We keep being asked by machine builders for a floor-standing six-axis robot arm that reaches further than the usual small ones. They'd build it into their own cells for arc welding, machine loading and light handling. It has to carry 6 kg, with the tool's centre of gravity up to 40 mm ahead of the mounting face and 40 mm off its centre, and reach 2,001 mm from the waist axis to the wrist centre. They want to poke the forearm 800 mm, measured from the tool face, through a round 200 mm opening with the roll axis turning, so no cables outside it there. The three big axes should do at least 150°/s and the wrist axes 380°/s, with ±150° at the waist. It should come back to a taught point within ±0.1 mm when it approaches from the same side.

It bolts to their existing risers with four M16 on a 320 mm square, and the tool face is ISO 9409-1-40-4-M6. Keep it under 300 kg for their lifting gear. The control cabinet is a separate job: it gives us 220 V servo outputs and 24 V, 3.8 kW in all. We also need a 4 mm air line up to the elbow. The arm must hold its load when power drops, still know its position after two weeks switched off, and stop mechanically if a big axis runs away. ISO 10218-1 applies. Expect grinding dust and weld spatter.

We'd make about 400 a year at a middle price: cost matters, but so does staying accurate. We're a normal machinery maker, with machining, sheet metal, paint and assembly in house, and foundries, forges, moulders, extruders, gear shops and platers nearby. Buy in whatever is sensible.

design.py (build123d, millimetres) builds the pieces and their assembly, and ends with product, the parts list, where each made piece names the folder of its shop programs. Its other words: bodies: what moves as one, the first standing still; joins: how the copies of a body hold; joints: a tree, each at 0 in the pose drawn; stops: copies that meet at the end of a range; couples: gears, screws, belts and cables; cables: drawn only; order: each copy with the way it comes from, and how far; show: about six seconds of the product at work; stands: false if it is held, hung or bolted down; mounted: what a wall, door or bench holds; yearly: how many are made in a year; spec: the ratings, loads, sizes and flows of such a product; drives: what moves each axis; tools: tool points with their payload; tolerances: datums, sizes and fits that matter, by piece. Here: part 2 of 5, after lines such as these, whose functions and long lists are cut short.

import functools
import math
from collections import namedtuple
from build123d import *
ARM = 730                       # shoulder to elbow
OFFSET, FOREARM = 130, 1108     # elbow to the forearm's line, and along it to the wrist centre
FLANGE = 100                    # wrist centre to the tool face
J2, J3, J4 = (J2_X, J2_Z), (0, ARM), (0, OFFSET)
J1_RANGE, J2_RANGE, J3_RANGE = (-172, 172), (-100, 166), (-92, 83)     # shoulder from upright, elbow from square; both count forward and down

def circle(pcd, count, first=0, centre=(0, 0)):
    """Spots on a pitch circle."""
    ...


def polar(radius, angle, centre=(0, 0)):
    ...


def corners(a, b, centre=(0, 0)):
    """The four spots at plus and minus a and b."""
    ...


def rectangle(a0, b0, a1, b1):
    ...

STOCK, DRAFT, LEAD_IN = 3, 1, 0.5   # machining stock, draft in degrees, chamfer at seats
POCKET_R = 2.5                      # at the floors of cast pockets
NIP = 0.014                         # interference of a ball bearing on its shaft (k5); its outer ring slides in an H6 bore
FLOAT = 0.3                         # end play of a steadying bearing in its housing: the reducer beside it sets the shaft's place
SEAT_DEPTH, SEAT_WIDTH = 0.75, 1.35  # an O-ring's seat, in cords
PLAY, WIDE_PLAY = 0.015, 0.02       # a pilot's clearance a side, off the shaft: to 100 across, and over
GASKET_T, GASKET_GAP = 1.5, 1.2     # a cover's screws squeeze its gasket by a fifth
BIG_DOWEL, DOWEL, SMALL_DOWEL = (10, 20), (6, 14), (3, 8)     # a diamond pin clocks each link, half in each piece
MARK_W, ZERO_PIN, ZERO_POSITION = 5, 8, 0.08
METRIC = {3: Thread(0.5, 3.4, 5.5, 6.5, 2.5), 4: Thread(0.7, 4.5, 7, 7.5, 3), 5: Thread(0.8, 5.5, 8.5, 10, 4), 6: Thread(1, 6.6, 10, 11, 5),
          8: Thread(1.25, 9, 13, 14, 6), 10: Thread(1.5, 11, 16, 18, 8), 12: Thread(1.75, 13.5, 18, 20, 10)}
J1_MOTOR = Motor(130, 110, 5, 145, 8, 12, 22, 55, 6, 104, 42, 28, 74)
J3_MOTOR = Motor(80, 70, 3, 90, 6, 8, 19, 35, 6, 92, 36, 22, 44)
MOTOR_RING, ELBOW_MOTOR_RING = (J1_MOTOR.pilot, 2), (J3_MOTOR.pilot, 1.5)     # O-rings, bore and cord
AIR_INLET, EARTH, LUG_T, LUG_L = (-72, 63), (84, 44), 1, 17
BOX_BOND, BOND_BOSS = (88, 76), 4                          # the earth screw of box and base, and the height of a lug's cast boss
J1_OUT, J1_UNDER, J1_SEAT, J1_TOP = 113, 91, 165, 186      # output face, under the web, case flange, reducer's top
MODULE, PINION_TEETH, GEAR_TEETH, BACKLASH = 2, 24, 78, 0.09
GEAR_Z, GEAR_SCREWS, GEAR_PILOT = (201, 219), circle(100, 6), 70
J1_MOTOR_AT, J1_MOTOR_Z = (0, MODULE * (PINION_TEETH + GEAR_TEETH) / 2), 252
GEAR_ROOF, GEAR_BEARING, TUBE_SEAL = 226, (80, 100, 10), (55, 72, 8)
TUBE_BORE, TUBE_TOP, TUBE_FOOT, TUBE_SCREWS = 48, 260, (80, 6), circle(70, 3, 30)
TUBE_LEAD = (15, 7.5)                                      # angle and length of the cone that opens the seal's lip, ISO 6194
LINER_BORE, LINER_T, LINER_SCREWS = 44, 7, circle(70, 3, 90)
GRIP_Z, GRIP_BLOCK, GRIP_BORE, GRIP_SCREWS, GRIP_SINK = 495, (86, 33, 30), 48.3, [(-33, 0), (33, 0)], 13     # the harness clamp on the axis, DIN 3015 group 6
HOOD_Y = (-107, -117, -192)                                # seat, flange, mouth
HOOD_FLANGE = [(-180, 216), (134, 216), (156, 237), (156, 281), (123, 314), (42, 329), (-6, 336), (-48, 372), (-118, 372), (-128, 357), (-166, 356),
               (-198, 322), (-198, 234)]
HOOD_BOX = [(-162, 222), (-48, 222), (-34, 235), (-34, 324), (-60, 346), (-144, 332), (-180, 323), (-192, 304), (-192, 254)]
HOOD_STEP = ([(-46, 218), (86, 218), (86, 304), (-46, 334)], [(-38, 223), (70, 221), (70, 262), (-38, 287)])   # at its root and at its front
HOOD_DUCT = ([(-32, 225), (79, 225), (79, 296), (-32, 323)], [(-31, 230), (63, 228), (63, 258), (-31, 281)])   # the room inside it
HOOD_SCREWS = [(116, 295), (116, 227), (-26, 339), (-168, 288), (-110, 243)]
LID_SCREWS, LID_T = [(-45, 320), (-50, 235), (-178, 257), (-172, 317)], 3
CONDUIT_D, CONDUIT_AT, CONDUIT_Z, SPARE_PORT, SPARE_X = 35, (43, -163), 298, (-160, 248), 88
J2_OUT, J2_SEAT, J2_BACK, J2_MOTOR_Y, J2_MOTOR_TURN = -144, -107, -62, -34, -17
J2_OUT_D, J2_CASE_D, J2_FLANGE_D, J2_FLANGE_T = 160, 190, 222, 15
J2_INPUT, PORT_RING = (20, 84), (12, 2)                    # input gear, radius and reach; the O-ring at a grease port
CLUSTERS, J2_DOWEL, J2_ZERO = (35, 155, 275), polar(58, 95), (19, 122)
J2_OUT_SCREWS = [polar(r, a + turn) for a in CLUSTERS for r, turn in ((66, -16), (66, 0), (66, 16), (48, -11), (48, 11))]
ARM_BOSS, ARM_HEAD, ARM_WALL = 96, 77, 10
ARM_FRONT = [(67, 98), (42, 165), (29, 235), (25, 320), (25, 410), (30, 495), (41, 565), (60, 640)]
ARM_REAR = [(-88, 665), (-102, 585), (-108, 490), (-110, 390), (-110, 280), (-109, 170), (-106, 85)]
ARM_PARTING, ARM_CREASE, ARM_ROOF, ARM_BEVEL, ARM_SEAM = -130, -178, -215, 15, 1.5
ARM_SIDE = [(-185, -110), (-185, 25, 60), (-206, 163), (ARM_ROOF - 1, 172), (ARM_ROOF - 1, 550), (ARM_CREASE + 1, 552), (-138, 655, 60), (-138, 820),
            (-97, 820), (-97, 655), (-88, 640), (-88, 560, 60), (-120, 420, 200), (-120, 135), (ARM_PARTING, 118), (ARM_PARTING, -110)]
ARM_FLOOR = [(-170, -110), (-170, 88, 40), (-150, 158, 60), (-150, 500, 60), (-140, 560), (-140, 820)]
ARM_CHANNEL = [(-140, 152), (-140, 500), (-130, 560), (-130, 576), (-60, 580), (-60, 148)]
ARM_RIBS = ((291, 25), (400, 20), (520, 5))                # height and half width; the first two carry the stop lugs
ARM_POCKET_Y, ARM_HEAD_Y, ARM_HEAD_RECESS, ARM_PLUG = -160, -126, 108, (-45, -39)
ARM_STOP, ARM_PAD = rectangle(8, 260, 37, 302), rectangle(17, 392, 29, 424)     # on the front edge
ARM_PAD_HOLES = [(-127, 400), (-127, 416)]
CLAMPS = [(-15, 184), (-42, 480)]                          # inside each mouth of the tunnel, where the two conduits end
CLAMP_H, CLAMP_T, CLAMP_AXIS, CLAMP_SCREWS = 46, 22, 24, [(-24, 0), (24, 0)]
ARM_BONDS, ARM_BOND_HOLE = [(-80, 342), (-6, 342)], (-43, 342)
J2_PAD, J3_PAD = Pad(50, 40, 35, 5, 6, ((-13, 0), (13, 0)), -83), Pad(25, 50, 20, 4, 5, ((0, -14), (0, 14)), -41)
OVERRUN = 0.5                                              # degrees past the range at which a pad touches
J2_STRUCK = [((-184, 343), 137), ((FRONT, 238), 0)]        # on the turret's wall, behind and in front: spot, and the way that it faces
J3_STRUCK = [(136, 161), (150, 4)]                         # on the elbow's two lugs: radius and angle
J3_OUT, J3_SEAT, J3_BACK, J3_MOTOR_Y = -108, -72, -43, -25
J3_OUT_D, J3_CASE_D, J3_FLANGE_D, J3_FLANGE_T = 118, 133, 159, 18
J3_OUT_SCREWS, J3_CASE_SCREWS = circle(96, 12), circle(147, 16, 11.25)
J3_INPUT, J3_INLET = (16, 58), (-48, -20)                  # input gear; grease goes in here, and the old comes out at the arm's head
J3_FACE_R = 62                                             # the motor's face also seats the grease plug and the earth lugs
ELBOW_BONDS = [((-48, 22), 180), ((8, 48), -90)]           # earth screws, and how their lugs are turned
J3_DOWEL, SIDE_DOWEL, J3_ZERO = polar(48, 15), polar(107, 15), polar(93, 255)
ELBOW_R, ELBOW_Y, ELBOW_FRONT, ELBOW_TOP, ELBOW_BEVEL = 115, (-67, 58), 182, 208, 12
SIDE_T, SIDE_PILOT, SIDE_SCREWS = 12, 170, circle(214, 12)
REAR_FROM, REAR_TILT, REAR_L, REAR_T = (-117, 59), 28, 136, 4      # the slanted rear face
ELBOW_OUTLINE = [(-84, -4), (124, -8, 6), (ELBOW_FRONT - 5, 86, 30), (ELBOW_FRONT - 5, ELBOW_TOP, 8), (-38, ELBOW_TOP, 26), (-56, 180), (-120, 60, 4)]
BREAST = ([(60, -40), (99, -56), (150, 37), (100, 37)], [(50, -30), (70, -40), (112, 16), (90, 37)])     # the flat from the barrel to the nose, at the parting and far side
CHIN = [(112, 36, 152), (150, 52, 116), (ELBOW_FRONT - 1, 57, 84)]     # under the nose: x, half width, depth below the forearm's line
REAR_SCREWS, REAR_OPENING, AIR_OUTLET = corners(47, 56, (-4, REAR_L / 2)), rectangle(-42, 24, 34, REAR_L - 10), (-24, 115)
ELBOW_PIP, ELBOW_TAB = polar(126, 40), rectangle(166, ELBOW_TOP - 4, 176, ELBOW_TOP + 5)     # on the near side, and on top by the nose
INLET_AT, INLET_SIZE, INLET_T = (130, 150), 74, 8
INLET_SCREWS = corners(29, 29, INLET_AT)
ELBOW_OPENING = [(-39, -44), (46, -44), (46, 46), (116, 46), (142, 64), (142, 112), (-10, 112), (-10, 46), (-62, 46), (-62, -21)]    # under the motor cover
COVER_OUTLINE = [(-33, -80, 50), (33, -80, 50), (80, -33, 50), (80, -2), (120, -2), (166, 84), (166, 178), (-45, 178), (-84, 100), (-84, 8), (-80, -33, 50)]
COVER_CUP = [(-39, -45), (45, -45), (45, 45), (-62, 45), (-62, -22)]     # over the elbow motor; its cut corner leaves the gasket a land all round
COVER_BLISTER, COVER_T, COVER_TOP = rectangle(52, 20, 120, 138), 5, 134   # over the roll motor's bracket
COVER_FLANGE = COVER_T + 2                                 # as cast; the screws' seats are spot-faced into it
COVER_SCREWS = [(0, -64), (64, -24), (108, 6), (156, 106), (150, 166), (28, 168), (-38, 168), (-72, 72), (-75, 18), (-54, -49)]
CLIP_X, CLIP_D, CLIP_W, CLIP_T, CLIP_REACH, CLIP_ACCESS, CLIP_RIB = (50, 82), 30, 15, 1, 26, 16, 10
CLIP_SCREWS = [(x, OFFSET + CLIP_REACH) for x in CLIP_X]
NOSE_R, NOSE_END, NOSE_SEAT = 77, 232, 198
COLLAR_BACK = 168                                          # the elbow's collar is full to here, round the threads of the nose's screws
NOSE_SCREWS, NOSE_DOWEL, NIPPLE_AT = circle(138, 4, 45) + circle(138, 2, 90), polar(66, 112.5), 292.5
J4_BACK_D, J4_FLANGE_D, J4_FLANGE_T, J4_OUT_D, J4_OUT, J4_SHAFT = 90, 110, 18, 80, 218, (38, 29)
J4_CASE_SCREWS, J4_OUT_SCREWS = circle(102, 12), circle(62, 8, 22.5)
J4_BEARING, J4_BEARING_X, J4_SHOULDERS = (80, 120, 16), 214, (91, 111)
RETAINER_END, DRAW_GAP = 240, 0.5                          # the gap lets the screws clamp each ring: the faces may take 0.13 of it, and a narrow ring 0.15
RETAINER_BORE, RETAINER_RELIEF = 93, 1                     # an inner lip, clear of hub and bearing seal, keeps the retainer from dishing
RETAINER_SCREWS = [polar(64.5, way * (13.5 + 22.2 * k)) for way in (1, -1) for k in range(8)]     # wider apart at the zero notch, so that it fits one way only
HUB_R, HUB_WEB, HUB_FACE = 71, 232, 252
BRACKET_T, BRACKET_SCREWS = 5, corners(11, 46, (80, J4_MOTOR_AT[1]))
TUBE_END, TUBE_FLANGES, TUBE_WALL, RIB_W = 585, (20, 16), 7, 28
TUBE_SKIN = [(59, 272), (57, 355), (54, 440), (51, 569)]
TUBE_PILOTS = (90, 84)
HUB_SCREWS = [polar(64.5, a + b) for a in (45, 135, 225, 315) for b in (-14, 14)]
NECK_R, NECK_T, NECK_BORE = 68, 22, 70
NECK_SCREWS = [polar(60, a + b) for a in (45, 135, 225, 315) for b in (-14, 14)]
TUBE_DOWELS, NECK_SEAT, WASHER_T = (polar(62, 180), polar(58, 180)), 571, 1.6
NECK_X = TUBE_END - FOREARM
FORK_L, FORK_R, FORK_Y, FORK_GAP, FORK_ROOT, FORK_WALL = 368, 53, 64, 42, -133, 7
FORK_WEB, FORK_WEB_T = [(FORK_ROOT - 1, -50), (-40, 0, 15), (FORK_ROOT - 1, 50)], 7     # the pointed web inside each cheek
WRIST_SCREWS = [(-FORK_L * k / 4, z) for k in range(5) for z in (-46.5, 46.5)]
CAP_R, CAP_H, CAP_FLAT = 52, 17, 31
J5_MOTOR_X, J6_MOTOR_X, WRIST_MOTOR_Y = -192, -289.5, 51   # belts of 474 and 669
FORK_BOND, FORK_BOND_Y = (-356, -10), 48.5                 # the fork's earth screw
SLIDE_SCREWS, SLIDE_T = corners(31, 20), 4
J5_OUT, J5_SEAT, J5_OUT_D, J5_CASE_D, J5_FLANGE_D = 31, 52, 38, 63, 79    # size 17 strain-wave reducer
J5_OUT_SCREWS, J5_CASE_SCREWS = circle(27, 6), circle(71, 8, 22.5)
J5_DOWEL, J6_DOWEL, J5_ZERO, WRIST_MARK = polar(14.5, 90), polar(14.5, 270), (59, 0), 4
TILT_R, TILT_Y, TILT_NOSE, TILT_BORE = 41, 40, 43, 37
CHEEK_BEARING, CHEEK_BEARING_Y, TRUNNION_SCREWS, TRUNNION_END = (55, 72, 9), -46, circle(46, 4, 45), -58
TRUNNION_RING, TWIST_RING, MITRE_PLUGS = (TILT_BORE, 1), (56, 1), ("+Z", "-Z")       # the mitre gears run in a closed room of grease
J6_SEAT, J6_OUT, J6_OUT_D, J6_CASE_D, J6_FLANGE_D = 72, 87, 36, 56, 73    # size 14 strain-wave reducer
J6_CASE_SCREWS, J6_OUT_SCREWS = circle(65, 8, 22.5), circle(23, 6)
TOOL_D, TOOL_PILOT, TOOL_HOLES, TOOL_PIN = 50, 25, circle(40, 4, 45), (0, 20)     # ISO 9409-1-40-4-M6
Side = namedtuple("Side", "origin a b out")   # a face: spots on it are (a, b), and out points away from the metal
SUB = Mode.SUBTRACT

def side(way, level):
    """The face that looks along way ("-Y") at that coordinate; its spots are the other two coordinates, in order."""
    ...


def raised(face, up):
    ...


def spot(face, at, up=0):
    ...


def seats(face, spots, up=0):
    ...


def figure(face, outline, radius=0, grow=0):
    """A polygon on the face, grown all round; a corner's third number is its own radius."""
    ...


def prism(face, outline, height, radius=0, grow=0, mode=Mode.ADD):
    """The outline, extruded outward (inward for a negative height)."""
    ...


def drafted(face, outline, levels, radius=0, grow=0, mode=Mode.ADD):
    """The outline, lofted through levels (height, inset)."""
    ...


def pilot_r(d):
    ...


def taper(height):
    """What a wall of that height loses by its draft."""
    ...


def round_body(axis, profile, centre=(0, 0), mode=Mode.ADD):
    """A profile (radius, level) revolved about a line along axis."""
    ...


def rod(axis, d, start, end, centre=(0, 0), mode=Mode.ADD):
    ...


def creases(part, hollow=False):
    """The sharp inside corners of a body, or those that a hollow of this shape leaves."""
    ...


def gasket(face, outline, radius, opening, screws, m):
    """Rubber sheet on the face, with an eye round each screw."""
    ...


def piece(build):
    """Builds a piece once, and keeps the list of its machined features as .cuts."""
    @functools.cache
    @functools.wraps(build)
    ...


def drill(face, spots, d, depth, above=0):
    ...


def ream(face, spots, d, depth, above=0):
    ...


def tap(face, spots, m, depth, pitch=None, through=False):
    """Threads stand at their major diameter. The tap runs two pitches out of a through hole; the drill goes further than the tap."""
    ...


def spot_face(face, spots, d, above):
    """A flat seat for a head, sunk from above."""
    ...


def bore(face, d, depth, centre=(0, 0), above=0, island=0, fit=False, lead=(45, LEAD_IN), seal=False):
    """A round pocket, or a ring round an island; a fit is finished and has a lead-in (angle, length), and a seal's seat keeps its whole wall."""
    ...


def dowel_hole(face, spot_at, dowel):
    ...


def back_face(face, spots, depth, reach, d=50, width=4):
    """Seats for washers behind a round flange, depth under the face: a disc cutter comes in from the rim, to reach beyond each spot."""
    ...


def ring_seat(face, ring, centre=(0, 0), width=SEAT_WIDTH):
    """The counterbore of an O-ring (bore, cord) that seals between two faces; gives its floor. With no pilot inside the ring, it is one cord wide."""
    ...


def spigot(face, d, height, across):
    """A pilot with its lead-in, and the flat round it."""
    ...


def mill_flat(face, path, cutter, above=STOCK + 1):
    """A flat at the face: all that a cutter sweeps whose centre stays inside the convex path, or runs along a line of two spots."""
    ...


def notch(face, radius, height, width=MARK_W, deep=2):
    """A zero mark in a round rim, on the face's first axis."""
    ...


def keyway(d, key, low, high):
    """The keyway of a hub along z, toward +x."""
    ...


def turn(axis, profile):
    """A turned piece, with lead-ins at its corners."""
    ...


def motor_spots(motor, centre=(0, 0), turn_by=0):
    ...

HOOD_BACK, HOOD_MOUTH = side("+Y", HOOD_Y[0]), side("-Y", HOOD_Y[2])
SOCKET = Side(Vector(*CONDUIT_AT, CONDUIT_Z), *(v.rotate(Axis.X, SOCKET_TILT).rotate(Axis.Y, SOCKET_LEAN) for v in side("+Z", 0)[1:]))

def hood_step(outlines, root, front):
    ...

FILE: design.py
@functools.cache
def hood_body():
    back, rise = side("-Y", HOOD_Y[0] + STOCK), HOOD_Y[0] - HOOD_Y[2] + 2 * STOCK
    with BuildPart() as hood:
        drafted(back, HOOD_FLANGE, [(0, 0), (STOCK + 8, 0.3), (STOCK + 10, 2)], 8)
        drafted(raised(back, 6), HOOD_BOX, [(0, -taper(rise)), (rise - 6, 0)], 10)
        add(hood_step(HOOD_STEP, HOOD_Y[1] + 2, HOOD_Y[2] - 2))
        add(Solid.make_loft([figure(raised(SOCKET, up), rectangle(-r, -r, r, r + run_out), r - 1).outer_wire()     # the boss runs out up the slope
                             for up, r, run_out in ((STOCK, 24, 0), (-13, 28, 28))], ruled=True))
        drafted(side("-Y", HOOD_Y[1] + 2), rectangle(60, SPARE_PORT[1] - 20, SPARE_X + 4, SPARE_PORT[1] + 20), [(0, 0), (64, 1.2)], 8)
    return hood.part


@functools.cache
def hood_room():
    with BuildPart() as room:
        prism(side("-Y", HOOD_Y[1]), HOOD_BOX, 90, 6, -5)
        for at in LID_SCREWS:
            rod("Y", 17, HOOD_Y[2] - 20, HOOD_Y[1] + 1, at, SUB)
        add(hood_step(HOOD_DUCT, HOOD_Y[1] - 1, HOOD_Y[2] + 4))
        prism(side("-Y", HOOD_Y[1] - 2), rectangle(-52, 250, 0, 280), 58, 8)
        prism(side("+Y", HOOD_Y[1] - 12), [(-148, 256), (64, 256), (64, 294), (-36, 308), (-70, 332), (-148, 323)], 30, 10)
    return room.part


@functools.cache
def hood_casting():
    return hood_body() - hood_room()


@piece
def make_cable_hood():
    with BuildPart() as hood:
        add(hood_casting())
        mill_flat(HOOD_BACK, rectangle(-240, 235, 200, 352), 63)
        drill(HOOD_BACK, HOOD_SCREWS, METRIC[5].clear, 11)
        mill_flat(HOOD_MOUTH, rectangle(-190, 226, -41, 350), 20)
        spot_face(side("-Y", HOOD_Y[0] - 5), HOOD_SCREWS, METRIC[5].sink, 6)
        tap(HOOD_MOUTH, LID_SCREWS, 4, 9)
        port = side("+X", SPARE_X)
        mill_flat(SOCKET, rectangle(-20, -20, 20, 24), 20)
        bore(SOCKET, 30.5, 20)
        tap(SOCKET, [(0, 0)], 32, 14, 1.5)
        bore(port, 50, 0, SPARE_PORT, 5)
        tap(port, [SPARE_PORT], 20, 24, 1.5, through=True)
    return hood.part


@piece
def make_hood_lid():
    with BuildPart() as lid:
        prism(HOOD_MOUTH, HOOD_BOX, LID_T, 10)
        with Locations(*seats(HOOD_MOUTH, LID_SCREWS, LID_T)):
            Hole(METRIC[4].clear / 2)
    return lid.part


# ================================================================ upper arm
def arm_outline(y, inset):
    """The bowed outline at y, set in all round."""
    def flank(points):
        out = []
        for before, p, after in zip(points, points[1:], points[2:]):
            run = Vector(after[0] - before[0], 0, after[1] - before[1]).normalized()
            out.append(Vector(p[0] - run.Z * inset, y, p[1] + run.X * inset))
        return out

    def rim(radius, angle, height):
        x, z = polar(radius - inset, angle, (0, height))
        return Vector(x, y, z)

    def along(angle):
        return Vector(-math.sin(math.radians(angle)), 0, math.cos(math.radians(angle)))
    front = flank([polar(ARM_BOSS, 22), *ARM_FRONT, polar(ARM_HEAD, -8, (0, ARM))])
    rear = flank([polar(ARM_HEAD, 170, (0, ARM)), *ARM_REAR, polar(ARM_BOSS, 190)])
    steps = lambda *points: [math.dist(p, q) for p, q in zip(points, points[1:])]
    knots = lambda run: [sum(run[:k]) for k in range(len(run) + 1)]
    return Wire([
        Edge.make_spline([rim(ARM_BOSS, 22, 0), *front, rim(ARM_HEAD, -8, ARM)], [along(22), along(-8)],
                         parameters=knots(steps(polar(ARM_BOSS, 22), *ARM_FRONT, polar(ARM_HEAD, -8, (0, ARM))))),
        Edge.make_three_point_arc(rim(ARM_HEAD, -8, ARM), rim(ARM_HEAD, 90, ARM), rim(ARM_HEAD, 170, ARM)),
        Edge.make_spline([rim(ARM_HEAD, 170, ARM), *rear, rim(ARM_BOSS, 190, 0)], [along(170), along(190)],
                         parameters=knots(steps(polar(ARM_HEAD, 170, (0, ARM)), *ARM_REAR, polar(ARM_BOSS, 190)))),
        Edge.make_three_point_arc(rim(ARM_BOSS, 190, 0), rim(ARM_BOSS, 270, 0), rim(ARM_BOSS, 22, 0))])


def arm_loft(levels):
    return Solid.make_loft([arm_outline(y, inset) for y, inset in levels], ruled=True)


def pad_seat(pad, centre, facing):
    """The face of a lug, with its draft, whose pad meets a face that lies at centre and looks that way."""
    x, z = polar(pad.thick + pad.plate, facing, centre)
    along, out = (Vector(a, lean, b).normalized() for (a, b), lean in ((polar(1, facing + 90), 0), (polar(-1, facing), taper(1))))
    return Side(Vector(x, pad.y, z), along, out.cross(along), out)


def seat_edge(face, half):
    return [(p.X, p.Z) for p in (spot(face, (half, 0)), spot(face, (-half, 0)))]


ARM_EDGE, ARM_PAD_FACE = side("+X", -140), side("+X", ARM_PAD[1][0])
J2_SEATS = [pad_seat(J2_PAD, tuple((Vector(struck) - Vector(J2)).rotate(Axis.Z, end + way * OVERRUN))[:2], facing + end + way * OVERRUN)
            for (struck, facing), end, way in zip(J2_STRUCK, J2_RANGE, (-1, 1))]
J3_SEATS = [pad_seat(J3_PAD, polar(radius, angle - end - way * OVERRUN, J3), angle - end - way * (OVERRUN + 90))
            for (radius, angle), end, way in zip(J3_STRUCK, J3_RANGE, (-1, 1))]
J2_EDGES, J3_EDGES = ([seat_edge(face, pad.length / 2 + 1) for face in faces] for faces, pad in ((J2_SEATS, J2_PAD), (J3_SEATS, J3_PAD)))
# The front lug of the shoulder keeps clear of the turret's arch and rear eye when the arm lies back.
ARM_LUGS = [(J2_PAD, [*J2_EDGES[0], (-26, 392, 8), (-54, 436, 8)]), (J2_PAD, [*J2_EDGES[1], (-18, 322, 5), (-22, 300), (-50, 297, 5)]),
            (J3_PAD, [*J3_EDGES[0], (-27, 542, 8), (7, 542, 8), *J3_EDGES[1], (-1, 602, 3)])]


@functools.cache
def arm_lugs():
    """The stop lugs and the earth bosses, which stand on the channel's floor."""
    floor = ARM_CHANNEL[0][0] - 2
    with BuildPart() as lugs:
        for pad, outline in ARM_LUGS:
            drafted(side("+Y", pad.y), outline, [(h, math.copysign(taper(h), h)) for h in (floor - pad.y, pad.width / 2 + 2)])
        for at in ARM_BONDS:
            round_body("Y", [(0, floor), (10, floor), (9, floor + 3 + BOND_BOSS), (0, floor + 3 + BOND_BOSS)], at)
    return lugs.part


@functools.cache
def arm_body():
    with BuildPart() as arm:
        add(arm_loft([(-80, taper(50)), (ARM_PARTING - 1, 0), (ARM_CREASE, taper(48)), (ARM_CREASE - 1, taper(48) + ARM_SEAM),
                      (ARM_ROOF + 4, ARM_BEVEL - 2), (ARM_ROOF, ARM_BEVEL + 3)]))
        prism(ARM_EDGE, ARM_SIDE, 280, mode=Mode.INTERSECT)
        drafted(side("+Y", ARM_PARTING - 1), ARM_STOP, [(-24, 3), (-20, 0.6), (0, 0), (12, 0.4)], 6)
        drafted(side("+Y", ARM_PARTING - 1), ARM_PAD, [(-3, 1), (0, 0), (13, 0.4)], 3)
    return arm.part


@functools.cache
def arm_tunnel():
    """The conduit's tunnel, with the recesses at both ends."""
    with BuildPart() as room:
        add(arm_loft([(-110, ARM_WALL - 1), (ARM_CREASE + 2, ARM_WALL + 0.5), (ARM_ROOF + 7, ARM_BEVEL + 6)]))
        with BuildPart(mode=Mode.PRIVATE) as over_floor:
            prism(ARM_EDGE, [*ARM_FLOOR, (-230, 820), (-230, -110)], 280)
            round_body("Y", [(0, ARM_FLOOR[-1][0] - 1), (ARM_HEAD_RECESS, ARM_FLOOR[-1][0] - 1), (ARM_HEAD_RECESS - 4, ARM_HEAD_Y), (0, ARM_HEAD_Y)], J3)
        add(over_floor.part, mode=Mode.INTERSECT)
        fillet(creases(room.part, hollow=True), POCKET_R)
        for (x, z), inward in zip(CLAMPS, (1, -1)):     # each clamp is slid in up to a ridge
            drafted(side("-Y", ARM_FLOOR[2][0] + 1), corners(24, 3.5, (x, z + inward * (CLAMP_T / 2 + 4))), [(0, 0), (5, 0.3)], 2, mode=SUB)
    return room.part


@functools.cache
def arm_channel():
    """The ribbed channel on the arm's inner side."""
    with BuildPart() as room:
        add(arm_loft([(-60, ARM_WALL - 1.5), (-145, ARM_WALL + 1.5)]))
        prism(ARM_EDGE, ARM_CHANNEL, 280, mode=Mode.INTERSECT)
        for z, wide in ARM_RIBS:
            prism(ARM_EDGE, [(-146, z - wide - 1.5), (-146, z + wide + 1.5), (-58, z + wide - 1.5), (-58, z - wide + 1.5)], 280, mode=SUB)
        fillet([edge for edge in creases(room.part, hollow=True) if edge.center().Y < -61], POCKET_R)
    return room.part


@functools.cache
def arm_casting():
    with BuildPart() as arm:
        add(arm_body())
        add([arm_tunnel(), arm_channel()], mode=SUB)
        add(arm_lugs() - arm_tunnel())
    return arm.part


@piece
def make_upper_arm():
    head, floor = J3, side("+Y", ARM_CHANNEL[0][0])
    with BuildPart() as arm:
        add(arm_casting())
        low, high = side("+Y", J2_OUT + 11), side("+Y", J3_OUT + 8)
        bore(low, 232, 0, above=STOCK + 1, island=J2_OUT_D - 10)
        bore(low, J2_OUT_D, 11, above=STOCK + 1, fit=True)
        drill(side("+Y", J2_OUT), J2_OUT_SCREWS, METRIC[10].clear, 18)
        mill_flat(side("+Y", J3_PAD.y + J3_PAD.width / 2 + 0.5), rectangle(-24, 546, 4, 602), 10)     # takes off the stub of the sprue
        bore(high, 170, 0, head, 13, J3_OUT_D - 10)
        bore(high, J3_OUT_D, 8, head, STOCK + 1, fit=True)
        drill(side("+Y", J3_OUT), [(x, z + ARM) for x, z in J3_OUT_SCREWS], METRIC[8].clear, 12)
        dowel_hole(side("+Y", J2_OUT), J2_DOWEL, BIG_DOWEL)
        dowel_hole(side("+Y", J3_OUT), (J3_DOWEL[0], ARM + J3_DOWEL[1]), DOWEL)
        spot_face(side("+Y", ARM_PARTING - 2), [J2_ZERO], 14, 12)
        ream(side("+Y", ARM_PARTING - 2), [J2_ZERO], ZERO_PIN, 10)
        ream(side("+Y", J3_OUT + 11), [(J3_ZERO[0], ARM + J3_ZERO[1])], ZERO_PIN, J3_OUT + 12 - ARM_HEAD_Y, 9)
        for faces, pad in ((J2_SEATS, J2_PAD), (J3_SEATS, J3_PAD)):
            for face in faces:
                tap(face, pad.holes, pad.screw, 2 * pad.screw + 1)
        tap(ARM_PAD_FACE, ARM_PAD_HOLES, 4, 8)
        bore(floor, 16, 11, ARM_BOND_HOLE, 1)
        spot_face(raised(floor, BOND_BOSS - 1), ARM_BONDS, 22, 3)
        tap(raised(floor, BOND_BOSS - 1), ARM_BONDS, 6, 8)
        ring_seat(side("+Y", J2_OUT), PORT_RING, ARM_PLUG, 1)
        ring_seat(side("+Y", J3_OUT), PORT_RING, head, 1)
        clamp_spots = [(x + a, z) for x, z in CLAMPS for a, _ in CLAMP_SCREWS]
        spot_face(side("+Y", ARM_FLOOR[2][0] + 9), clamp_spots, 14, 2)
        drill(side("+Y", ARM_FLOOR[2][0] + 9), clamp_spots, METRIC[6].clear, 10)
        for a in CLUSTERS:
            mill_flat(side("-Y", ARM_POCKET_Y), [polar(46, a - 14), polar(68, a - 19), polar(70, a), polar(68, a + 19), polar(46, a + 14)], 16, 12)
        spot_face(side("-Y", ARM_HEAD_Y + 8), [(x, z + ARM) for x, z in J3_OUT_SCREWS], METRIC[8].sink, 9)
        for at, level, thick in ((ARM_PLUG, ARM_FLOOR[0][0] + 3, 23), (head, ARM_HEAD_Y + 3, 15)):
            spot_face(side("-Y", level), [at], 18, 4)
            tap(side("-Y", level), [at], 10, thick, 1, through=True)
    return arm.part


# ================================================================ elbow
REAR_UP = Vector(math.sin(math.radians(REAR_TILT)), 0, math.cos(math.radians(REAR_TILT)))
REAR_FACE = Side(Vector(REAR_FROM[0], 0, REAR_FROM[1]), Vector(0, 1, 0), REAR_UP, Vector(-REAR_UP.Z, 0, REAR_UP.X))
ELBOW_NEAR, ELBOW_FAR, CLIP_SEAT = side("-Y", ELBOW_Y[0]), side("+Y", ELBOW_Y[1]), side("+Y", CLIP_D / 2 - CLIP_T)


@functools.cache
def elbow_body():
    near, far, middle = ELBOW_Y[0] + 1, ELBOW_Y[1] + STOCK, side("+Y", 0)
    with BuildPart() as elbow:
        drafted(middle, ELBOW_OUTLINE, [(near, taper(near)), (0, 0), (far, taper(far))])
        for y, way in ((near, 1), (far, -1)):
            prism(side("+X", -70), [(y - way, ELBOW_TOP - ELBOW_BEVEL - 2), (y + way * (ELBOW_BEVEL + 2), ELBOW_TOP + 1), (y - way, ELBOW_TOP + 1)], 260,
                  mode=SUB)
        round_body("Y", [(0, ELBOW_Y[0] - STOCK), (ELBOW_R - 1.5, ELBOW_Y[0] - STOCK), (ELBOW_R - 0.3, 0), (82, far), (0, far)])
        add(Solid.make_loft([figure(side("+Y", y), outline, 0, grow).outer_wire()
                             for y, outline, grow in ((near + 0.5, BREAST[0], -1.2), (0, BREAST[0], 0), (far - 1, BREAST[1], 0))], ruled=True))
        add(Solid.make_loft([Wire([Edge.make_ellipse(deep, wide, Plane((x, 0, OFFSET), x_dir=(0, 0, -1), z_dir=(1, 0, 0)), -90, 90),
                                   Edge.make_line((x, -wide, OFFSET), (x, wide, OFFSET))]) for x, wide, deep in CHIN]))
        with BuildPart(mode=Mode.PRIVATE) as collar:
            round_body("X", [(0, COLLAR_BACK - 16), (56, COLLAR_BACK - 16), (NOSE_R, COLLAR_BACK, 4), (NOSE_R - 0.3, ELBOW_FRONT + STOCK),
                             (0, ELBOW_FRONT + STOCK)], J4)
            prism(side("+Y", ELBOW_Y[0] - STOCK), corners(100, 100, (ELBOW_FRONT, OFFSET)), far - 0.3 - ELBOW_Y[0] + STOCK, mode=Mode.INTERSECT)
        add(collar.part)
        drafted(side("-Y", near + 1), corners(INLET_SIZE / 2 - 1, INLET_SIZE / 2 - 1, INLET_AT), [(0, 0), (STOCK + 2, 0.3)], 7)
        round_body("Y", [(0, near + 1), (7, near + 1), (5, near - 4, 3), (0, near - 4)], ELBOW_PIP)
        drafted(middle, ELBOW_TAB, [(-6, 0.3), (0, 0), (6, 0.3)], 2)
        (rear_r, rear), (front_r, front) = J3_STRUCK     # the two stop lugs, which face the whole of each pad
        for lug in ([polar(106, rear), (*polar(rear_r + 13, rear), 2), (-136, 57, 4), (-121, 60), (-100, 50)],
                    [polar(120, front), (*polar(front_r + 14, front), 2), (163, 26, 8), (154, 58), (120, 58)]):
            drafted(side("+Y", J3_PAD.y), lug, [(h, -math.copysign(taper(h), h)) for h in (near + 0.7 - J3_PAD.y, -J3_PAD.y)])
    return elbow.part


@functools.cache
def elbow_room():
    """The room for both motors, and its five openings."""
    inside = [(-70, 6), (112, 6), (160, 92), (160, ELBOW_TOP - 9), (-30, ELBOW_TOP - 9), (-100, 62)]
    with BuildPart() as room:
        prism(side("+Y", ELBOW_Y[0] + 10), inside, ELBOW_Y[1] - ELBOW_Y[0] - 20, 10)
        for y, way in ((ELBOW_Y[0] + 9, 1), (ELBOW_Y[1] - 9, -1)):
            prism(side("+X", -70), [(y, ELBOW_TOP - 19), (y + way * 11, ELBOW_TOP - 8), (y, ELBOW_TOP - 8)], 260, mode=SUB)
        rod("Y", 2 * ELBOW_R, ELBOW_Y[0], -48, mode=SUB)
        round_body("Y", [(0, ELBOW_Y[0] - 8), (SIDE_PILOT / 2 - STOCK, ELBOW_Y[0] - 8), (SIDE_PILOT / 2 - STOCK, -47), (ELBOW_R - 11, -47, 6),
                         (ELBOW_R - 11, -3, 10), (76, ELBOW_Y[1] - 10.5), (0, ELBOW_Y[1] - 10.5)])
        prism(side("+Y", 40), ELBOW_OPENING, 26, 5)
        prism(side("-Y", -50), corners(21, 22, INLET_AT), 25, 12)
        rod("X", J4_BACK_D - 2 * STOCK, 150, ELBOW_FRONT + 8, J4)
        prism(raised(REAR_FACE, -30), REAR_OPENING, 38, 10)
        prism(CLIP_SEAT, rectangle(CLIP_X[0] - 12, OFFSET + CLIP_D / 2 + 3, CLIP_X[1] + 12, ELBOW_TOP), -CLIP_RIB, 4, mode=SUB)
    return room.part


@functools.cache
def elbow_casting():
    return elbow_body() - elbow_room()


@piece
def make_elbow_housing():
    with BuildPart() as elbow:
        add(elbow_casting())
        bore(ELBOW_NEAR, 2 * ELBOW_R + 4, 0, above=STOCK + 1, island=SIDE_PILOT - 12)
        bore(ELBOW_NEAR, SIDE_PILOT, 21, fit=True)
        mill_flat(ELBOW_NEAR, rectangle(INLET_AT[0] - 32, OFFSET - 36, ELBOW_FRONT, INLET_AT[1] + 32), 12)
        tap(ELBOW_NEAR, SIDE_SCREWS, 6, 12)
        dowel_hole(ELBOW_NEAR, SIDE_DOWEL, DOWEL)
        tap(ELBOW_NEAR, INLET_SCREWS, 4, 10, through=True)
        mill_flat(ELBOW_FAR, rectangle(-165, -66, 170, 200), 50)
        tap(ELBOW_FAR, COVER_SCREWS + BRACKET_SCREWS, 5, 11, through=True)
        drill(ELBOW_FAR, CLIP_SCREWS, CLIP_ACCESS, 11)     # for the clips' screws and their driver; the gasket closes them
        tap(CLIP_SEAT, CLIP_SCREWS, 6, 10, through=True)
        front = side("+X", ELBOW_FRONT)
        bore(front, 2 * NOSE_R + 6, 0, J4, STOCK + 1, J4_BACK_D - 12)
        bore(front, J4_BACK_D, 24, J4, fit=True)
        tap(front, [(y, z + OFFSET) for y, z in J4_CASE_SCREWS], 4, 14)
        tap(front, [(y, z + OFFSET) for y, z in NOSE_SCREWS], 6, 16)
        dowel_hole(front, (NOSE_DOWEL[0], NOSE_DOWEL[1] + OFFSET), DOWEL)
        mill_flat(REAR_FACE, rectangle(-105, 24, 100, REAR_L + 5), 50, 6)
        tap(REAR_FACE, REAR_SCREWS, 5, 15, through=True)
    return elbow.part


REAR_OUTLINE, REAR_COVER = rectangle(ELBOW_Y[0] + 2, 1, ELBOW_Y[1] - 1, REAR_L - 1), raised(REAR_FACE, GASKET_GAP + REAR_T)

@piece
def make_rear_gasket():
    with BuildPart() as sheet:
        gasket(REAR_FACE, REAR_OUTLINE, 6, REAR_OPENING, REAR_SCREWS, 5)
    return sheet.part


@functools.cache
def rear_cover_blank():
    with BuildPart() as cover:
        prism(REAR_COVER, REAR_OUTLINE, -REAR_T, 6)
        with Locations(*seats(REAR_COVER, REAR_SCREWS)):
            Hole(METRIC[5].clear / 2)
    return cover.part


@piece
def make_elbow_rear_cover():
    with BuildPart() as cover:
        add(rear_cover_blank())
        tap(REAR_COVER, [AIR_OUTLET], 10, REAR_T, 1, through=True)
    return cover.part


INLET_FACE = raised(ELBOW_NEAR, INLET_T)


@functools.cache
def conduit_plate_blank():
    with BuildPart() as plate:
        prism(INLET_FACE, corners(INLET_SIZE / 2, INLET_SIZE / 2, INLET_AT), -INLET_T, 6)
        rod("Y", 28, ELBOW_Y[0] - INLET_T, ELBOW_Y[0], INLET_AT, SUB)
    return plate.part


@piece
def make_conduit_plate():
    with BuildPart() as plate:
        add(conduit_plate_blank())
        bore(INLET_FACE, 30.5, INLET_T + 0.5, INLET_AT)
        tap(INLET_FACE, [INLET_AT], 32, INLET_T, 1.5, through=True)
        drill(INLET_FACE, INLET_SCREWS, METRIC[4].clear, INLET_T + 1)
        spot_face(raised(INLET_FACE, -4), INLET_SCREWS, METRIC[4].sink, 4)
    return plate.part


COVER_BACK, COVER_RISE = side("+Y", ELBOW_Y[1] - STOCK), COVER_TOP - ELBOW_Y[1] + STOCK


@functools.cache
def motor_cover_body():
    with BuildPart() as cover:
        drafted(COVER_BACK, COVER_OUTLINE, [(0, 0), (STOCK + COVER_FLANGE, 0.4)], 8)
        drafted(COVER_BACK, COVER_CUP, [(0, -7), (COVER_RISE - 5, -4.5), (COVER_RISE - 1.5, -3), (COVER_RISE, 0.5)], 12)
        drafted(COVER_BACK, COVER_BLISTER, [(2, -5), (18, -4.5), (21, -1.5)], 10)
    return cover.part


@functools.cache
def motor_cover_room():
    with BuildPart() as room:
        drafted(COVER_BACK, COVER_CUP, [(-1, -2.5), (COVER_RISE - 8, 0), (COVER_RISE - 5, 3)], 8)
        drafted(COVER_BACK, COVER_BLISTER, [(-1, -0.7), (16, 0)], 6)
    return room.part


@functools.cache
def motor_cover_casting():
    return motor_cover_body() - motor_cover_room()


@piece
def make_elbow_motor_cover():
    with BuildPart() as cover:
        add(motor_cover_casting())
        face = side("-Y", ELBOW_Y[1])
        mill_flat(face, rectangle(-125, -55, 208, 152), 63)
        drill(face, COVER_SCREWS, METRIC[5].clear, COVER_FLANGE + 1)
        spot_face(raised(ELBOW_FAR, COVER_T), COVER_SCREWS, METRIC[5].sink, STOCK)
    return cover.part


@piece
def make_motor_cover_gasket():
    opening = [*ELBOW_OPENING[:2], (46, 20), (116, 20), ELBOW_OPENING[4], (142, 140), (-10, 140), *ELBOW_OPENING[-3:]]     # it goes round the bracket's foot
    with BuildPart() as sheet:
        gasket(ELBOW_FAR, COVER_OUTLINE, 8, opening, COVER_SCREWS, 5)
    return sheet.part


J4_BEARING_END, NIPPLE_X = J4_BEARING_X + J4_BEARING[2], J4_BEARING_X + J4_BEARING[2] / 2
NIPPLE = Side(Vector(NIPPLE_X, *polar(74.3, NIPPLE_AT)), Vector(1, 0, 0), Vector(0, *polar(1, NIPPLE_AT - 90)), Vector(0, *polar(1, NIPPLE_AT)))


@piece
def make_nose():
    bearing_r, rear, front = J4_BEARING[1] / 2, side("+X", NOSE_SEAT), side("+X", NOSE_END)
    with BuildPart() as nose:
        turn("X", [(J4_FLANGE_D / 2, ELBOW_FRONT), (NOSE_R, ELBOW_FRONT), (NOSE_R, NOSE_SEAT + 2), (HUB_R + 1, NOSE_END), (bearing_r, NOSE_END),
                   (bearing_r, J4_BEARING_X), (J4_FLANGE_D / 2, J4_BEARING_X)])
        for y, z in NOSE_SCREWS:
            mill_flat(rear, [(y * 1.25, z * 1.25), (y, z)], 12, NOSE_END - NOSE_SEAT)
        notch(raised(front, -10), HUB_R + 1, 10, deep=3)
        tap(front, RETAINER_SCREWS, 4, 10)
        drill(side("-X", ELBOW_FRONT), NOSE_SCREWS, METRIC[6].clear, NOSE_SEAT - ELBOW_FRONT + 1)
        dowel_hole(side("-X", ELBOW_FRONT), NOSE_DOWEL, DOWEL)
        tap(NIPPLE, [(0, 0)], 6, 14, through=True)     # to the bearing's grease groove
    return nose.part


@piece
def make_bearing_retainer():
    inner, pilot, back, face = J4_SHOULDERS[1] / 2, J4_BEARING[1] / 2 - 0.05, NOSE_END + DRAW_GAP, side("+X", RETAINER_END)
    lip, relief = RETAINER_BORE / 2, J4_BEARING_END + RETAINER_RELIEF
    with BuildPart() as ring:
        turn("X", [(inner, J4_BEARING_END), (pilot, J4_BEARING_END), (pilot, back), (HUB_R + 1, back), (HUB_R + 1, RETAINER_END), (lip, RETAINER_END),
                   (lip, relief), (inner, relief)])
        notch(side("+X", NOSE_END), HUB_R + 1, RETAINER_END - NOSE_END, MARK_W + 3, 4.5)     # the zero key passes from nose to hub
        spot_face(raised(face, -4), RETAINER_SCREWS, METRIC[4].sink, 4)
        drill(face, RETAINER_SCREWS, METRIC[4].clear, RETAINER_END - NOSE_END + 0.5)
    return ring.part


# ================================================================ forearm
def ribs(profile):
    """Four ribs of that profile (radius, x), at the top, the bottom and both sides."""
    middle = side("+Y", 0)
    for way in (1, -1):
        drafted(middle, [(x, way * r) for r, x in profile], [(-RIB_W / 2, 1.5), (0, 0), (RIB_W / 2, 1.5)])
        add(Solid.make_loft([Wire.make_polygon([(x, way * r, s * (RIB_W / 2 + 1 - taper(r - 30) * 2)) for r, s in ((low, -1), (high, -1), (high, 1), (low, 1))])
                             for x, low, high in ((profile[0][1], profile[0][0], profile[1][0]), (profile[3][1], profile[3][0], profile[2][0]))], ruled=True))


TUBE_SEATS = (HUB_FACE + TUBE_FLANGES[0], TUBE_END - TUBE_FLANGES[1])


@functools.cache
def tube_body():
    with BuildPart() as tube:
        round_body("X", [(0, HUB_FACE - STOCK), (HUB_R, HUB_FACE - STOCK), (HUB_R, TUBE_SEATS[0]), *TUBE_SKIN, (NECK_R - 1, TUBE_SEATS[1]),
                         (NECK_R, TUBE_END + STOCK), (0, TUBE_END + STOCK)])
        ribs([(45, TUBE_SEATS[0] - 3), (HUB_R - 2.5, TUBE_SEATS[0] - 3), (56, 356), (45, 356)])
        ribs([(42, TUBE_SEATS[1] + 3), (NECK_R - 3.5, TUBE_SEATS[1] + 3), (50.5, 532), (42, 532)])
    return tube.part


@functools.cache
def tube_room():
    with BuildPart() as room:
        round_body("X", [(0, HUB_FACE - 8), (TUBE_PILOTS[0] / 2 - STOCK, HUB_FACE - 8), (TUBE_PILOTS[0] / 2 - STOCK, HUB_FACE + 12),
                         (TUBE_SKIN[0][0] - TUBE_WALL - 1, TUBE_SEATS[0] + 6),
                         *[(r - TUBE_WALL, x) for r, x in TUBE_SKIN[1:]], (TUBE_PILOTS[1] / 2 - STOCK, TUBE_END - 10),
                         (TUBE_PILOTS[1] / 2 - STOCK, TUBE_END + 8), (0, TUBE_END + 8)])
    return room.part


@functools.cache
def tube_casting():
    return tube_body() - tube_room()


@piece
def make_forearm_tube():
    with BuildPart() as tube:
        add(tube_casting())
        rear, front = side("-X", HUB_FACE), side("+X", TUBE_END)
        for face, pilot, dowel in zip((rear, front), TUBE_PILOTS, TUBE_DOWELS):
            bore(face, 2 * HUB_R + 6, 0, above=STOCK + 1, island=pilot - 12)
            bore(face, pilot, 6, fit=True)
            dowel_hole(face, dowel, DOWEL)
        tap(rear, HUB_SCREWS, 5, 12)
        back_face(front, NECK_SCREWS, TUBE_END - NECK_SEAT, 6.5)
        drill(front, NECK_SCREWS, METRIC[6].clear, TUBE_FLANGES[1])
    return tube.part


# ================================================================ wrist
def long_round(y, radius):
    """The outline of the fork and its covers."""
    ends = [Vector(0, y, -radius), Vector(0, y, radius), Vector(-FORK_L, y, radius), Vector(-FORK_L, y, -radius)]
    return Wire([Edge.make_three_point_arc(ends[0], (radius, y, 0), ends[1]), Edge.make_line(ends[1], ends[2]),
                 Edge.make_three_point_arc(ends[2], (-FORK_L - radius, y, 0), ends[3]), Edge.make_line(ends[3], ends[0])])


def long_body(levels, mode=Mode.ADD):
    add(Solid.make_loft([long_round(y, r) for y, r in levels], ruled=True), mode=mode)


def screw_bosses(start, end, mode=Mode.ADD):
    for at in WRIST_SCREWS:
        round_body("Y", [(0, start), (6.5, start), (6, end), (0, end)], at, mode)


@functools.cache
def fork_body():
    wide, neck = FORK_Y + STOCK, NECK_X + NECK_T
    with BuildPart() as fork:
        half = [(wide, FORK_R - taper(wide)), (RIB_W / 2 + 3, FORK_R - 0.3), (RIB_W / 2, FORK_R + 1.5)]     # a low band runs along the parting
        long_body([*((-y, r) for y, r in half), (0, FORK_R + 1.8), *half[::-1]])
        round_body("X", [(0, NECK_X - 4 - STOCK), (TUBE_PILOTS[1] / 2 + STOCK, NECK_X - 4 - STOCK), (TUBE_PILOTS[1] / 2 + STOCK, NECK_X - STOCK),
                         (NECK_R, NECK_X - STOCK),
                         (NECK_R, neck - 2), (58, neck), (49, -FORK_L - 20), (0, -FORK_L - 20)])
        ribs([(40, neck - 4), (NECK_R - 2.5, neck - 4), (51, -FORK_L - 24), (40, -FORK_L - 24)])
        for centre in circle(76, 4, 45):     # a low boss runs out between each two ribs
            round_body("X", [(0, neck - 4), (24, neck - 4), (12, neck + 80), (0, neck + 80)], centre)
        drafted(side("+Y", FORK_GAP - 1), rectangle(FORK_R - 6, -8, J5_ZERO[0] + 7, 8), [(0, 0), (14, 0.5)], 5)     # the lug of the zero pin
    return fork.part


@functools.cache
def fork_gap():
    """The gap between the cheeks, with a web and a gusset at each."""
    with BuildPart() as gap:
        prism(side("+Z", -70), [(FORK_ROOT, -FORK_GAP, 10), (70, -FORK_GAP), (70, FORK_GAP), (FORK_ROOT, FORK_GAP, 10)], 140)
        for way in (-1, 1):
            prism(side("+Z", -4), [(FORK_ROOT - 1, way * 2), (FORK_ROOT + 44, way * (FORK_GAP + 1)), (FORK_ROOT - 1, way * (FORK_GAP + 1))], 8, mode=SUB)
            drafted(side("+Y", way * FORK_GAP), FORK_WEB, [(way, 0), (-way * FORK_WEB_T, 0.5)], mode=SUB)
    return gap.part


@functools.cache
def fork_room():
    """The hollow from the neck to the motors, and a belt well on each side."""
    inside, web = FORK_R - FORK_WALL - 1, WRIST_MOTOR_Y - 9
    with BuildPart() as room:
        for way in (-1, 1):
            long_body([(way * (WRIST_MOTOR_Y - 1), inside - 1), (way * (FORK_Y + 8), inside)])
            screw_bosses(way * (WRIST_MOTOR_Y - 2), way * (FORK_Y + 9), SUB)
            prism(side("+Y" if way > 0 else "-Y", way * (WRIST_MOTOR_Y - 2)), rectangle(-48, -54, 54, 54), 8, mode=SUB)
        for x, way in ((J5_MOTOR_X, "+Y"), (J6_MOTOR_X, "-Y")):
            prism(side(way, (WRIST_MOTOR_Y - 2) * (1 if way == "+Y" else -1)), corners(40, 28, (x, 0)), 2 + STOCK, 6, mode=SUB)
            prism(side(way, 0), rectangle(x - 24, -23, x + 24, 32), FORK_Y, 5)
            prism(side(way, 0), rectangle(x - 44, -23, x + 24, 32), -FORK_Y, 5)
        prism(side("+Y", -web), [(-FORK_L - 40, -inside, 38), (FORK_ROOT - 7, -inside, 6), (FORK_ROOT - 7, inside, 6), (-FORK_L - 40, inside, 38)], 2 * web)
        round_body("X", [(0, NECK_X - 12), (NECK_BORE / 2, NECK_X - 12), (NECK_BORE / 2, NECK_X + 6), (47, NECK_X + NECK_T + 4), (39, -FORK_L - 14),
                         (0, -FORK_L - 14)])
        rod("Y", J5_CASE_D - 2 * STOCK, -FORK_Y, FORK_Y)
    return room.part


@functools.cache
def fork_casting():
    return fork_body() - fork_gap() - fork_room()


@piece
def make_wrist_fork():
    left, right = side("+Y", FORK_Y), side("-Y", -FORK_Y)
    with BuildPart() as fork:
        add(fork_casting())
        for face, x in ((left, J5_MOTOR_X), (right, J6_MOTOR_X)):
            mill_flat(face, rectangle(-FORK_L - 58, -27, 92, 27), 63)
            tap(face, WRIST_SCREWS, 4, 9)
            motor = raised(face, WRIST_MOTOR_Y - FORK_Y)
            mill_flat(motor, corners(37, 25, (x, 0)), 12)
            tap(motor, [(x + a, b) for a, b in SLIDE_SCREWS], 4, 9, through=True)
        bond = side("+Y", FORK_BOND_Y)
        mill_flat(bond, [FORK_BOND, (FORK_BOND[0] + LUG_L, FORK_BOND[1])], 16)
        tap(bond, [FORK_BOND], 6, 6.5, through=True)
        bore(left, J5_FLANGE_D + 1, FORK_Y - J5_SEAT)
        bore(side("+Y", J5_SEAT), J5_CASE_D, J5_SEAT - FORK_GAP + 1, fit=True)
        tap(side("+Y", J5_SEAT), J5_CASE_SCREWS, 4, J5_SEAT - FORK_GAP, through=True)
        ream(side("+Y", FORK_GAP + 13), [J5_ZERO], MARK_W, 14)
        cheek = side("-Y", CHEEK_BEARING_Y - CHEEK_BEARING[2])
        bore(cheek, CHEEK_BEARING[1], CHEEK_BEARING[2] + FLOAT, above=2.5, fit=True)
        bore(side("-Y", CHEEK_BEARING_Y + FLOAT), CHEEK_BEARING[1] - 6, 5)
        neck = side("-X", NECK_X)
        bore(raised(neck, 4), 2 * NECK_R + 6, 0, above=STOCK + 1, island=60)
        spigot(neck, TUBE_PILOTS[1] - 2 * PLAY, 4, 2 * NECK_R + 6)
        tap(neck, NECK_SCREWS, 6, 16)
        dowel_hole(neck, TUBE_DOWELS[1], DOWEL)
    return fork.part


CAP_Y = FORK_Y + GASKET_GAP


@functools.cache
def wrist_cover_body():
    with BuildPart() as cover:
        long_body([(CAP_Y - 2, CAP_R), (CAP_Y + 5, CAP_R - 0.3), (CAP_Y + 8, CAP_R - 3), (CAP_Y + CAP_H - 1, CAP_FLAT + 4), (CAP_Y + CAP_H, CAP_FLAT)])
    return cover.part


@functools.cache
def wrist_cover_room():
    with BuildPart() as room:
        long_body([(CAP_Y - 3, CAP_R - 6), (CAP_Y + 4, CAP_R - 6.3), (CAP_Y + CAP_H - 4.5, CAP_FLAT + 1)])
        screw_bosses(CAP_Y + 14, CAP_Y - 4, SUB)
    return room.part


@functools.cache
def wrist_cover_casting():
    return wrist_cover_body() - wrist_cover_room()


@piece
def make_wrist_cover():
    face = side("-Y", CAP_Y)
    with BuildPart() as cover:
        add(wrist_cover_casting())
        mill_flat(face, rectangle(-FORK_L - 92, -27, 92, 27), 63)
        drill(face, WRIST_SCREWS, METRIC[4].clear, 11)
        spot_face(side("+Y", CAP_Y + 4), WRIST_SCREWS, METRIC[4].sink, 8)
    return cover.part


@piece
def make_wrist_gasket():
    with BuildPart() as sheet:
        extrude(Face(long_round(FORK_Y, CAP_R), [long_round(FORK_Y, CAP_R - 6)]), GASKET_T, dir=(0, 1, 0))
        for at in WRIST_SCREWS:
            rod("Y", 10.4, FORK_Y, FORK_Y + GASKET_T, at)
        with Locations(*seats(side("+Y", FORK_Y + GASKET_T), WRIST_SCREWS)):
            Hole(METRIC[4].clear / 2)
    return sheet.part


@functools.cache
def tilt_body():
    wide = TILT_Y + STOCK
    with BuildPart() as tilt:
        round_body("X", [(0, 0), (36, 0), (36, 30), (TILT_NOSE, 50), (TILT_NOSE, J6_SEAT + STOCK), (0, J6_SEAT + STOCK)])
        round_body("Y", [(0, -wide), (TILT_R - taper(wide), -wide), (TILT_R, 0), (TILT_R - taper(wide), wide), (0, wide)])
    return tilt.part


@functools.cache
def tilt_room():
    """The cored room of the mitre gears."""
    with BuildPart() as room:
        rod("Y", TILT_BORE - 2 * STOCK, -TILT_Y - 8, J5_OUT - 11)
        round_body("X", [(0, 0), (13, 0), (13, 18), (15, 18), (15, 48), (J6_CASE_D / 2 - STOCK, 48), (J6_CASE_D / 2 - STOCK, J6_SEAT + 8), (0, J6_SEAT + 8)])
    return room.part


@functools.cache
def tilt_casting():
    return tilt_body() - tilt_room()


MITRE_PORTS = [side(way, TILT_R if way == "+Z" else -TILT_R) for way in MITRE_PLUGS]


@piece
def make_tilt_housing():
    left, right, front = side("+Y", TILT_Y), side("-Y", -TILT_Y), side("+X", J6_SEAT)
    with BuildPart() as tilt:
        add(tilt_casting())
        for face in (left, right):
            mill_flat(face, rectangle(-78, -20, 112, 20), 63)
        bore(left, J5_CASE_D + 2, TILT_Y - J5_OUT - 1.5)
        bore(side("+Y", J5_OUT + 1.5), J5_OUT_D, 1.5, fit=True)
        drill(side("+Y", J5_OUT), J5_OUT_SCREWS, METRIC[5].clear, 9)
        dowel_hole(side("+Y", J5_OUT), J5_DOWEL, SMALL_DOWEL)
        ream(left, [J5_ZERO], MARK_W, 6)
        bore(ring_seat(right, TRUNNION_RING), TILT_BORE, TILT_Y + J5_OUT - 8 - SEAT_DEPTH * TRUNNION_RING[1], fit=True)
        tap(right, TRUNNION_SCREWS, 4, 9)
        drill(right, [(58, -12), (58, 12)], 6, 4)
        bore(front, 2 * TILT_NOSE + 6, 0, above=STOCK + 1, island=J6_CASE_D - 12)
        bore(ring_seat(front, TWIST_RING), J6_CASE_D, 27 - SEAT_DEPTH * TWIST_RING[1], fit=True)
        bore(raised(front, -27), 36, 38)
        tap(front, J6_CASE_SCREWS, 4, 10)
        notch(raised(front, -6), TILT_Y, 6, WRIST_MARK)
        for face in MITRE_PORTS:
            tap(face, [(0, 0)], 8, TILT_R - TILT_BORE / 2, 1, through=True)
    return tilt.part


@piece
def make_tool_flange():
    face = side("+X", FLANGE)
    with BuildPart() as flange:
        turn("X", [(0, J6_OUT), (J6_OUT_D / 2, J6_OUT), (J6_OUT_D / 2, J6_OUT - 2), (TOOL_D / 2, J6_OUT - 2), (TOOL_D / 2, FLANGE),
                   (TOOL_PILOT / 2, FLANGE), (TOOL_PILOT / 2, FLANGE - 6), (0, FLANGE - 6)])
        tap(face, TOOL_HOLES, 6, 8)
        ream(face, [TOOL_PIN], 6, 7)
        dowel_hole(side("-X", J6_OUT), J6_DOWEL, SMALL_DOWEL)
        notch(raised(face, -6), TOOL_D / 2, 6, WRIST_MARK, 1.5)
        for at in J6_OUT_SCREWS:     # the reducer's screws leave six lands of the pilot
            bore(face, 8, 10, at)
        drill(raised(face, -10), J6_OUT_SCREWS, METRIC[4].clear, 4)
    return flange.part


@piece
def make_elbow_flange():
    outer, inner = side("-Y", ELBOW_Y[0] - SIDE_T), side("+Y", J3_MOTOR_Y)
    pilot, ring_r, ring_y = pilot_r(SIDE_PILOT), J3_MOTOR.pilot / 2 + SEAT_WIDTH * ELBOW_MOTOR_RING[1], J3_MOTOR_Y - SEAT_DEPTH * ELBOW_MOTOR_RING[1]
    with BuildPart() as flange:
        turn("Y", [(J3_FLANGE_D / 2 + 1, ELBOW_Y[0] - SIDE_T), (ELBOW_R, ELBOW_Y[0] - SIDE_T), (ELBOW_R, ELBOW_Y[0]), (pilot, ELBOW_Y[0]), (pilot, -50),
                   (J3_FACE_R, J3_MOTOR_Y),
                   (ring_r, J3_MOTOR_Y), (ring_r, ring_y), (J3_MOTOR.pilot / 2, ring_y), (J3_MOTOR.pilot / 2, J3_BACK + 2), (J3_CASE_D / 2, J3_BACK + 2),
                   (J3_CASE_D / 2, J3_SEAT + 2.5), (J3_CASE_D / 2 + 0.9, J3_SEAT), (J3_FLANGE_D / 2 + 1, J3_SEAT)])     # 20 degrees lead the O-ring in
        drill(outer, SIDE_SCREWS, METRIC[6].clear, SIDE_T + 1)
        spot_face(raised(outer, -6.5), SIDE_SCREWS, METRIC[6].sink, 6.5)
        tap(side("-Y", J3_SEAT), J3_CASE_SCREWS, 6, 14)
        tap(inner, motor_spots(J3_MOTOR), 6, 10)
        ream(outer, [J3_ZERO], ZERO_PIN, 8)
        dowel_hole(side("+Y", ELBOW_Y[0]), SIDE_DOWEL, DOWEL)
        tap(inner, [at for at, _ in ELBOW_BONDS], 6, 8)
        tap(inner, [J3_INLET], 10, J3_MOTOR_Y - J3_BACK - 2, 1, through=True)
    return flange.part


# ================================================================ gears, pulleys and shafts
def half_tooth(module, teeth, radius, backlash):
    """Half the angle that a 20 degree involute tooth spans at that radius."""
    involute = lambda a: math.tan(a) - a
    pitch, pressure = module * teeth / 2, math.radians(20)
    base = pitch * math.cos(pressure)
    return (math.pi * module / 2 - backlash) / (2 * pitch) + involute(pressure) - involute(math.acos(min(base / radius, 1)))


def cut_teeth(teeth, low, high):
    """Takes the gaps out of a spur gear's blank; a tooth stands on +x."""
    pitch = MODULE * teeth / 2
    root, start, tip = pitch - 1.25 * MODULE, pitch - 0.85 * MODULE, pitch + MODULE + 0.2
    at = lambda r, s, less=0: Vector(*polar(r, s * (180 / teeth - math.degrees(half_tooth(MODULE, teeth, max(r, start), BACKLASH) + less / r))), low)
    flanks = [Edge.make_spline([at(start + (tip - start) * k / 5, s) for k in range(6)]) for s in (1, -1)]
    gap = Face(Wire([flanks[0], Edge.make_line(at(tip, 1), at(tip, -1)), flanks[1], Edge.make_three_point_arc(at(start, -1), (root, 0, low), at(start, 1))]))
    add([Rot(0, 0, 360 * (k + 0.5) / teeth) * Solid.extrude(gap, (0, 0, high - low)) for k in range(teeth)], mode=SUB)


PINION_Z = (J1_MOTOR_Z - J1_MOTOR.shaft_l - 0.5, GEAR_Z[1] + 2, J1_MOTOR_Z - J1_MOTOR.pilot_h - 1)     # the draw screw pulls it onto the shaft's shoulder
PINION_HUB, END_WASHER = 40, (28, 3)


@piece
def make_waist_pinion():
    bore_r, tip = J1_MOTOR.shaft / 2, MODULE * (PINION_TEETH / 2 + 1)
    low, high, top = PINION_Z
    with BuildPart() as pinion:
        turn("Z", [(bore_r, low), (tip, low), (tip, high), (PINION_HUB / 2, high), (PINION_HUB / 2, top), (bore_r, top)])
        keyway(J1_MOTOR.shaft, J1_MOTOR.key, low, top)
        cut_teeth(PINION_TEETH, low - 1, high + 1)
    return pinion.part


@piece
def make_centre_gear():
    tip, journal = MODULE * (GEAR_TEETH / 2 + 1), (GEAR_BEARING[0] + NIP) / 2
    low, high = GEAR_Z
    with BuildPart() as gear:
        turn("Z", [(GEAR_PILOT / 2, low), (tip, low), (tip, high), (journal + 3, high), (journal + 3, GEAR_ROOF), (journal, GEAR_ROOF),
                   (journal, GEAR_ROOF + GEAR_BEARING[2]), (30, GEAR_ROOF + GEAR_BEARING[2]), (30, low + 5), (GEAR_PILOT / 2, low + 5)])
        drill(side("-Z", low), GEAR_SCREWS, METRIC[5].clear, high - low + 0.5)
        cut_teeth(GEAR_TEETH, low - 1, high + 1)
    return gear.part


@piece
def make_cable_tube():
    track, foot, low = TUBE_SEAL[0] / 2 - 0.03, TUBE_FOOT[0] / 2, J1_UNDER - TUBE_FOOT[1]
    tip = track - TUBE_LEAD[1] * math.tan(math.radians(TUBE_LEAD[0]))
    with BuildPart() as tube:
        turn("Z", [(TUBE_BORE / 2, low), (foot, low), (foot, J1_UNDER), (track, J1_UNDER), (track, TUBE_TOP - TUBE_LEAD[1]), (tip, TUBE_TOP),
                   (TUBE_BORE / 2, TUBE_TOP)])
        drill(side("-Z", low), TUBE_SCREWS, METRIC[4].clear, TUBE_FOOT[1] + 1)
        tap(side("-Z", low), LINER_SCREWS, 4, TUBE_FOOT[1], through=True)
    return tube.part


LINER_FACE = side("-Z", J1_UNDER - TUBE_FOOT[1] - LINER_T)


@piece
def make_tube_liner():
    """It keeps the twisting harness off the steel, and is flared where this bends into it."""
    inner, outer, foot, low, top = LINER_BORE / 2, TUBE_BORE / 2 - 0.2, TUBE_FOOT[0] / 2, LINER_FACE.origin.Z, TUBE_TOP + 4
    with BuildPart() as liner:
        turn("Z", [(inner + 6, low), (foot, low), (foot, low + LINER_T), (outer, low + LINER_T), (outer, top), (inner + 0.8, top), (inner, top - 3),
                   (inner, low + 9), (inner + 1.5, low + 3)])
        drill(LINER_FACE, TUBE_SCREWS, METRIC[4].sink, LINER_T + 1)
        drill(LINER_FACE, LINER_SCREWS, METRIC[4].clear, LINER_T + 1)
    return liner.part


@piece
def make_clamp_spacer():
    length, _, bar = GRIP_BLOCK
    with BuildPart() as spacer:
        prism(side("+Z", 0), corners(length / 2, bar / 2), bar)
        drill(side("+Z", bar), GRIP_SCREWS, METRIC[6].clear, bar + 1)
    return spacer.part
